**Background**
We build metrology tools for 300 mm wafers. One axis of the wafer stage needs an exposed glass encoder scale, the measuring standard that a separate optical read head counts along without touching.

**Goals**
- Serve 300 mm of travel, with lines within ±1 µm of place at 20 °C before fitting. Fitting may add ±1 µm, which axis calibration removes.
- Home at mid-travel, drifting at most 0.1 µm/K against the stage. The controller corrects for the scale's own growth.
- Lag at most 0.5 µm at 2 g.
- Show position by eye within 2 mm, power off, and carry a serial number.
- Weigh at most 150 g and cost at most €400 to make.

**Constraints**
- Volume: 200 a year.
- Stage: aluminium, with a flat side face and a square shoulder along the axis, both true within 0.005 mm. We tap M5 holes wherever needed along a line 6.5 mm from the shoulder, in a 0.1 mm position zone. Our ISO 4762 M5 x 10 screws, tightened to 3 N m, need 6 mm of thread.
- Head: reads equal lines and gaps, period 20 µm, through a window 20 x 4 mm centred 21.75 mm from the side face. The line plane is 16.75 mm from the shoulder, facing away from it. Both distances hold within 0.1 mm. A 1.5 mm wide window, centred 18.5 mm from the side face, reads a home code of 149 cells, one period each.
- Some tools use a forked head. Its arms reach to 14.5 mm from the side face; its bridge starts at 30 mm.
- Room along the axis: 365 mm.
- Surroundings: filtered air, 15 to 30 °C, no shedding or outgassing. Cleaning is by isopropanol wipe, pressing up to 10 N anywhere on the track.
- Maker: an instrument shop with turning, milling, grinding, sheet cutting, presses, glass working and clean assembly. Its suppliers cover castings, plating, plastics, rubber, optics, photomasks and coated substrates.

# The design

**1. What the numbers ask for**

The head's 20 mm window must stay on the grating over 300 mm of travel, so the track needs at least 320 mm. Three load cases matter:
- The stage accelerates at 2 g, which puts 1.2 N on the glass.
- A cleaner presses 10 N anywhere on the track.
- The aluminium stage grows about 23 µm/m/K and ordinary glass about 8.5. Bonded at 20 °C, the scale sees up to 10 K of difference.

The third case shapes the layout. A rigid bond would drag the glass towards the stage's growth, at the limit by 14.5 µm/m/K x 0.3 m x 10 K = 44 µm.

**2. Carrying glass without clamping it**

I bond the glass through thin rubber pads to five separate metal blocks, and screw only the blocks to the stage. The alternatives lose:
- *Screws through the glass* need holes in a brittle strip and put screw load into it.
- *Blocks beyond the ends of the track*, if as long as these, make 325 + 2 x 32 = 389 mm, over the 365 mm allowed.
- *One full-length aluminium bar* of the blocks' 13 x 13 mm section weighs 329 x 13 x 13 x 0.0027 = 150 g before its holes are cut, the whole allowance without any glass.

The blocks stand on the back half of the strip. The front half is open above and below, so either head can reach the track. The block fronts are 13 mm from the side face, 1.5 mm short of the fork's arms. The block backs stand 1 mm beyond the glass, which therefore never touches the stage.

**3. The strip and its marks**

The glass is 329 x 25 x 2.75 mm. Wiping bends it most at the end of the track, 27.5 mm beyond the last block's centre: 10 x 27.5 = 275 N mm on a section modulus of 31.5 mm³, or 8.7 MPa. I allow 20 MPa for a short load on annealed glass. A 1.5 mm strip would reach 29 MPa. A 5 mm strip would weigh 103 g and take the scale to about 159 g.

Fused silica would grow less, but the controller corrects for growth and the cost limit is tight. I choose soda-lime glass, bought as chromium-coated mask blank.

All marks are in one 100 nm chromium film on the face away from the blocks. The drawing shows it 0.04 mm thick, as plain fields; the fine lines belong to the mask artwork.
- *Track:* 325 x 4.5 mm, 2 mm from the free edge. It leaves 2.5 mm beyond the head's window at each end of travel.
- *Home mark:* 3 x 2 mm at mid-length, against the track's inner edge. The code is 149 x 0.02 = 2.98 mm long.
- *Rule:* 324 mm long, with ticks of 3, 4 and 5 mm at each 1, 5 and 10 mm. They cross a base line 0.5 mm behind the block fronts. From above, a tick of 1 mm would be hidden where a block stands; one of 3 mm shows for 1 mm.
- *Figures:* about 1.8 mm high, at the 10 mm ticks. They give the millimetres from the home mark, with a minus on the left, which the user would otherwise have to count. They stand between the ticks and the head's home window, about 0.5 mm clear of the window, and read the right way round from above, through the glass.

**4. Rubber soft enough for heat, stiff enough for 2 g**

Each pad is 30 x 10 x 0.8 mm, in FKM of 75 Shore A, chosen for low outgassing. With an estimated shear modulus of 2 MPa, five pads give 5 x 2 x 300 / 0.8 = 3,750 N/mm. The lag at 2 g is 1.2 / 3,750 = 0.32 µm. Three pads would give 0.53 µm, and five pads 2 mm thick 0.8 µm; both miss the target. Four would pass at 0.40 µm, but the modulus is only an estimate, so I take five for margin, at 0, ±65 and ±135 mm from the home mark.

At 10 K the outer end of the last pad, 150 mm out, shears by 22 µm, or 2.7% of its thickness.

The home mark stays still because the pads are alike and symmetrical about it. If both pads on one side are 5% stiffer, it moves 0.05 x (1.96 + 0.94) / 5 = 0.03 µm/K. A stiff bond in the middle would fix it harder, but would strain the glass right at the home mark. Each set of five is therefore cut in a row from one strip.

**5. Blocks that mustn't bend the scale**

Each block is 32 x 13 x 13 mm aluminium 6061-T6 with two screw holes 20 mm apart. Five weigh 54 g; in steel they would weigh about 157 g and break the mass limit alone.

A 5.5 mm hole gives an M5 screw 0.25 mm of play a side. If that play set the height, the blocks could lock a bow into the glass. So the block tops bear on the stage's shoulder. With tops coplanar within 0.01 mm and the shoulder true within 0.005, I estimate ±0.6 µm of line error. By proportion, 0.1 mm out of line would give about 4 µm. The seats can also bow the strip edgewise. If it followed a 0.015 mm bow over the 270 mm between the outer blocks, the track, 8.25 mm off the strip's middle, would err by a further 4 x 0.015 / 270 x 8.25 = 1.8 µm at the ends. The soft pads take up part of that; how much is still to be worked out.

The counterbores are 9 mm wide and 10 deep. The 3 mm floor leaves 7 mm of a 10 mm screw for the stage. At 3 N m a screw pulls about 3 kN on 27 mm² under its head (8.03 mm bearing face, 5.5 mm hole), or 112 MPa, which 6061-T6 carries. The 9 mm width keeps 2 mm of wall above and below. It is tight: the largest knurled head has 0.14 mm a side, and the position errors of block, stage and jig use up to 0.12.

**6. Epoxy as the adjuster**

Glass (±0.05), pad (±0.05) and block (±0.02) vary more than the line plane may. The 1 mm gap between glass and block therefore holds 0.8 mm of rubber and two epoxy lines of nominally 0.1 mm, which end up between 0.04 and 0.16. The jig, not the stack of pieces, sets the 16.75 mm from lines to shoulder.

**7. Making, at 200 scales a year**

- *Glass:* score and break the coated blank, seam every edge 0.4 mm so that it sheds no chips, wash, contact-print from a master and etch. This asks for a plain outline, no holes and all marks on one face. Without an exposure frame and etch bench in the shop, the printing goes to a mask house.
- *Blocks, 1,000 a year:* mill from sawn bar. Seat, top, bond face and through holes come from one set-up, which keeps them square within 0.01 mm. The front and counterbores come from the second.
- *Pads, 1,000 a year:* blank from gauged strip on a steel-rule die.
- *Label:* laser-cut from self-adhesive silver polyester film of a kind made for laser marking. As it cuts, the laser marks each label with its own running number; the drawing shows the first, 0001.
- *Bought:* coated blanks, master, aluminium bar, rubber strip, film, epoxy and primer. The screws are the stage's.

**8. Assembly**

1. Lay the glass, lines down, on a flat vacuum chuck relieved under the track. Align track and home mark under two microscopes.
2. Stick on the label at the right end.
3. Abrade and prime the pads, lay them in epoxy on their five places, and spread epoxy on top.
4. Screw the blocks to a fence that copies the stage's face and shoulder. Lower it onto 16.75 mm gauge blocks.
5. Cure at 20 °C with no load on glass or pads.
6. Measure seats, tops, track position and line places.
7. On the stage, hold the tops to the shoulder, tighten from the middle outwards, and calibrate the axis.

**9. Check against the brief**

- Travel 300 mm: met; the track is 325 mm.
- Lines within ±1 µm: to be tested; specified at ±0.9 µm and measured on each scale.
- Fitting error ±1 µm: open; estimate ±0.6 µm from the tops alone. The seats' share must be worked out before release, and their 0.01 mm tightened if the total is over; then to be tested.
- Home at mid-travel: met; the mark is at mid-length.
- Home drift 0.1 µm/K: to be tested; estimate 0.03.
- Lag 0.5 µm: to be tested; 0.32 if the rubber's modulus is as assumed.
- Position by eye: open; the 1 mm ticks are fine enough, and all ticks and figures show in front of the blocks, but the index to read them against isn't in the model. The buyer must say where the head can carry one, in line with its home window.
- Serial number: met; each label has its own running number. Once fitted, it is read at a slant under the shoulder.
- Mass 150 g: met, about 110 g.
- Cost €400: not costed. Soda-lime blank, contact printing and five identical blocks serve it, but prices for parts, printing and assembly must be added up before release.
- Thread 6 mm: met, 7 mm counting the screw's tip.
- Head windows: met; track and home mark are 0.25 mm wider than them on each side.
- Head distances within 0.1 mm: to be tested; the jig's limit is ±0.05, measured on each scale.
- Fork: met; 1.5 mm to the blocks, and 4 mm from the glass edge to the bridge.
- Room 365 mm: met, 329 mm.
- 15 to 30 °C: pad shear is small; line accuracy away from 20 °C is to be tested.
- Wiping at 10 N: met by calculation for the glass, at 8.7 MPa; the bonds are to be tested. Isopropanol only, since ketones swell the pads.
- Clean air: shedding and outgassing to be tested.

A loose or scratched scale is replaced whole.

design.py (build123d, millimetres) builds the pieces and their assembly, and ends with product, the parts list, where each made piece names the folder of its shop programs. Its other words: joins: how the copies of a body hold; order: each copy with the way it comes from, and how far; stands: false if it is held, hung or bolted down; mounted: what a wall, door or bench holds; part_of: the larger machine; yearly: how many are made in a year; spec: the ratings, loads, sizes and flows of such a product; tolerances: datums, sizes and fits that matter, by piece.

FILE: design.py
"""Exposed glass encoder scale for a 300 mm wafer stage, bonded by rubber pads to five mounting blocks."""
from build123d import *


# Glass strip: x = 0 at the reference mark, y = 0 at the free edge, z = 0 at the graduated face
GLASS_L, GLASS_W, GLASS_T = 329, 25, 2.75
BLANK_BAND = 0.05  # each way, on the thickness of the blank as it is bought
SEAM = 0.4  # ground on every edge

# Graduation: hard chromium on the flat, uncut face away from the blocks
FILM_T = 0.0001
FILM_DRAWN = 0.04  # the film is drawn thick enough to be seen, track and mark without their fine lines
TRACK_L, TRACK_W, TRACK_MARGIN = 325, 4.5, 2  # the travel and the length of the read head
TRAVEL, ERROR_UM = 300, 0.9  # the lines stray so far each way over the travel, at 20 C
GRATING_PERIOD = 0.02  # equal lines and gaps in the track's film
REF_L, REF_W = 3, 2
REF_CELLS = 149  # each one period wide; a prime, so that the code matches the head's in one place only
REF_LINES = sorted({k * k % REF_CELLS for k in range(REF_CELLS)})  # the cells that keep their film
TRACK_Y = TRACK_MARGIN + TRACK_W / 2
REF_Y = TRACK_MARGIN + TRACK_W + REF_W / 2
RULE_Y, LINE_W = 13.5, 0.1
RULE_L = 324  # as long as the track, in whole ticks
TICK_LENGTHS = {1: 3, 5: 4, 10: 5}  # at every so many millimetres, a tick so long; the shortest shows 1 mm in front of the blocks
TICKS = [(x, max(length for step, length in TICK_LENGTHS.items() if x % step == 0))
         for x in range(-RULE_L // 2, RULE_L // 2 + 1)]
FIGURES = [x for x, tick in TICKS if tick == TICK_LENGTHS[10]]  # millimetres from the mark, read through the glass
FIGURE_Y, FIGURE_SIZE = 9.75, 2.5  # between the head's home window and the ticks; the digits are about 1.8 high

# Mounting blocks: their backs seat on the stage, their tops against its shoulder, which keeps the glass straight
BLOCK_L, BLOCK_W, BLOCK_H = 32, 13, 13
INNER_X, OUTER_X = 65, 135
BLOCK_XS = [-OUTER_X, -INNER_X, 0, INNER_X, OUTER_X]
OVERHANG = 1  # keeps the glass edge off the stage
BLOCK_Y = GLASS_W + OVERHANG - BLOCK_W / 2
HOLE_PITCH = 20
HOLE_D, CBORE_D, CBORE_DEPTH = 5.5, 9, 10  # ISO 273 medium, for the stage's ISO 4762 M5 x 10 screws at 3 N m
HOLE_ZONE = 0.1  # position here and in the stage; with the jig's 0.02 it takes 0.12 a side, and a knurled head has 0.14
SHOULDER_FLAT = 0.005  # asked of the stage's shoulder and seat
BLOCK_SQUARE = 0.01  # top and bond face to the seat, all cut in one set-up
EDGE_BREAK = 0.2

# Bond pads: they shear as the stage grows against the glass; as a matched set, symmetric about the mark, they keep it still
PAD_L, PAD_W, PAD_T = 30, 10, 0.8
BOND_LINE = 0.1  # epoxy on each face, which takes up the scatter of glass, pad and block
PAD_Z = GLASS_T + BOND_LINE
TOP_Z = PAD_Z + PAD_T + BOND_LINE + BLOCK_H

# Limits of the bonded scale, set by the bonding jig and measured on each one
COPLANAR = 0.01  # the five seats, and the five tops
PARALLEL = 0.02  # the track to the seats, and the graduated face to the tops
TRACK_PLACE = 0.05  # each way, from the seats and from the tops
BLOCK_PLACE = 0.02  # each way, along the scale

# Serial label: trimmed square under the last block, clear of its pad
LABEL_W, LABEL_R, LABEL_MARGIN = 9, 1.5, 1.7
LABEL_L, LABEL_T = 12.5, 0.05
SERIAL, SERIAL_SIZE, SERIAL_DEPTH = "0001", 4, 0.02  # laser-marked; each label has its own running number, this is the first
LABEL_X = GLASS_L / 2 - LABEL_MARGIN - LABEL_L / 2
LABEL_Y = GLASS_W - LABEL_MARGIN - LABEL_W / 2


def make_glass_scale():
    with BuildPart() as glass:
        Box(GLASS_L, GLASS_W, GLASS_T, align=(Align.CENTER, Align.MIN, Align.MIN))
        chamfer(glass.edges(), SEAM)
        with BuildSketch():
            # Grating track and reference mark
            with Locations((0, TRACK_Y)):
                Rectangle(TRACK_L, TRACK_W)
            with Locations((0, REF_Y)):
                Rectangle(REF_L, REF_W)
            # Rule: a base line, crossed by the ticks
            with Locations((0, RULE_Y)):
                Rectangle(RULE_L, LINE_W)
            for length in TICK_LENGTHS.values():
                with Locations([(x, RULE_Y) for x, tick in TICKS if tick == length]):
                    Rectangle(LINE_W, length)
            for x in FIGURES:
                with Locations((x, FIGURE_Y)):
                    Text(str(x), FIGURE_SIZE, align=(Align.CENTER, Align.CENTER))
        extrude(amount=-FILM_DRAWN)
    return glass.part


def make_mounting_block():
    with BuildPart() as block:
        Box(BLOCK_L, BLOCK_W, BLOCK_H)
        chamfer(block.edges(), EDGE_BREAK)
        with Locations(Plane.XZ.offset(BLOCK_W / 2)), GridLocations(HOLE_PITCH, 0, 2, 1):
            CounterBoreHole(HOLE_D / 2, CBORE_D / 2, CBORE_DEPTH)
        rims = block.edges().filter_by(GeomType.CIRCLE).group_by(Axis.Y)
        chamfer(rims[0] + rims[-1], EDGE_BREAK)
    return block.part


def make_bond_pad():
    with BuildPart() as pad:
        with BuildSketch():
            Rectangle(PAD_L, PAD_W)
        extrude(amount=PAD_T)
    return pad.part


def make_serial_label():
    with BuildPart() as label:
        with BuildSketch() as outline:
            Rectangle(LABEL_L, LABEL_W)
            fillet(outline.vertices().group_by(Axis.X)[-1], LABEL_R)
        extrude(amount=LABEL_T)
        with BuildSketch(Plane.XY.offset(LABEL_T)):
            Text(SERIAL, SERIAL_SIZE, align=(Align.CENTER, Align.CENTER))
        extrude(amount=-SERIAL_DEPTH, mode=Mode.SUBTRACT)
    return label.part


if __name__ == "__main__":
    glass, block = make_glass_scale(), make_mounting_block()
    pad, label = make_bond_pad(), make_serial_label()
    assembly = Compound(children=[
        Location((0, 0, 0)) * glass,  # Glass scale-1
        Location((LABEL_X, LABEL_Y, GLASS_T)) * label,  # Serial label-1
        *[Location((x, BLOCK_Y, PAD_Z)) * pad for x in BLOCK_XS],  # Bond pad
        *[Location((x, BLOCK_Y, TOP_Z - BLOCK_H / 2)) * block for x in BLOCK_XS],  # Mounting block
    ])

GLASS, LABEL = "Glass scale-1", "Serial label-1"
PADS = [f"Bond pad-{n + 1}" for n in range(len(BLOCK_XS))]
BLOCKS = [f"Mounting block-{n + 1}" for n in range(len(BLOCK_XS))]

product = {
    "name": "Wafer stage glass scale",
    "yearly": 200,
    "part_of": "wafer stage",
    "pieces": {
        "Glass scale": {"folder": "glass_scale", "material": "soda-lime glass", "finish": "clear"},
        "Mounting block": {"folder": "mounting_block", "material": "aluminium 6061-T6", "finish": "aluminium"},
        "Bond pad": {"folder": "bond_pad", "material": "rubber FKM", "finish": "black rubber"},
        "Serial label": {"folder": "serial_label", "material": "polyester film", "finish": "silver plastic"},
    },
    "joins": [
        [LABEL, GLASS, "glue"],  # self-adhesive
        *[[pad, GLASS, "glue"] for pad in PADS],  # epoxy, on abraded and primed rubber
        *[[block, pad, "glue"] for block, pad in zip(BLOCKS, PADS)],
    ],
    "order": [
        {"put": [GLASS]},
        # The bonding jig holds the glass on a flat vacuum chuck, its track set parallel to a fence under two microscopes.
        # The fence copies the stage's seat and shoulder. With the blocks screwed to it against end stops, it comes down
        # on gauge blocks at TOP_Z, so that the epoxy cures at 20 C with no load on pads or glass.
        *[{"put": copies, "from": [0, 0, 1], "travel": 20} for copies in ([LABEL], PADS, BLOCKS)],
    ],
    "stands": False,
    "mounted": BLOCKS,
    "tolerances": {
        "Glass scale": {
            "general": "ISO 2768-mK",
            "datums": [[0, BLOCK_Y, 0], [0, 0, GLASS_T / 2], [-GLASS_L / 2, GLASS_W / 2, GLASS_T / 2]],  # graduated face, free edge, end
            "features": [{"at": [0, BLOCK_Y, GLASS_T], "place": BLANK_BAND}],
        },
        "Mounting block": {
            "general": "ISO 2768-fH",
            "datums": [[0, BLOCK_W / 2, 0], [0, 0, BLOCK_H / 2], [-BLOCK_L / 2, 0, 0]],  # seat, top, end
            "features": [{"at": [0, 0, -BLOCK_H / 2], "place": 0.02},  # bond face
                         *[{"at": [side * HOLE_PITCH / 2, y, 0], "size": "H12", "position": HOLE_ZONE}
                           for y in (CBORE_DEPTH / 2, 0) for side in (-1, 1)]],  # holes, counterbores
        },
    },
    "spec": {
        "size": [GLASS_L, GLASS_W + OVERHANG, TOP_Z],
        "grams": 110,
        "wafer": 300,  # that the stage carries; the scale doesn't touch it
        "range_c": [15, 30],
        "graduation": {"travel": TRAVEL, "period": GRATING_PERIOD, "error_um": ERROR_UM},
        "bonded": {"coplanar": COPLANAR, "parallel": PARALLEL, "track_place": TRACK_PLACE, "block_place": BLOCK_PLACE},
        "stage": {"shoulder_flat": SHOULDER_FLAT, "hole_position": HOLE_ZONE},
        "mates": [[block, f"holes {HOLE_PITCH}"] for block in BLOCKS],  # two holes in line in each block
        "loads": [
            {"on": GLASS, "newtons": 1.2, "way": [1, 0, 0]},  # the glass's inertia at 2 g
            {"on": GLASS, "newtons": 10, "way": [0, 0, 1], "at": [(INNER_X + OUTER_X) / 2, TRACK_Y, 0]},  # wiping the track
        ],
    },
}
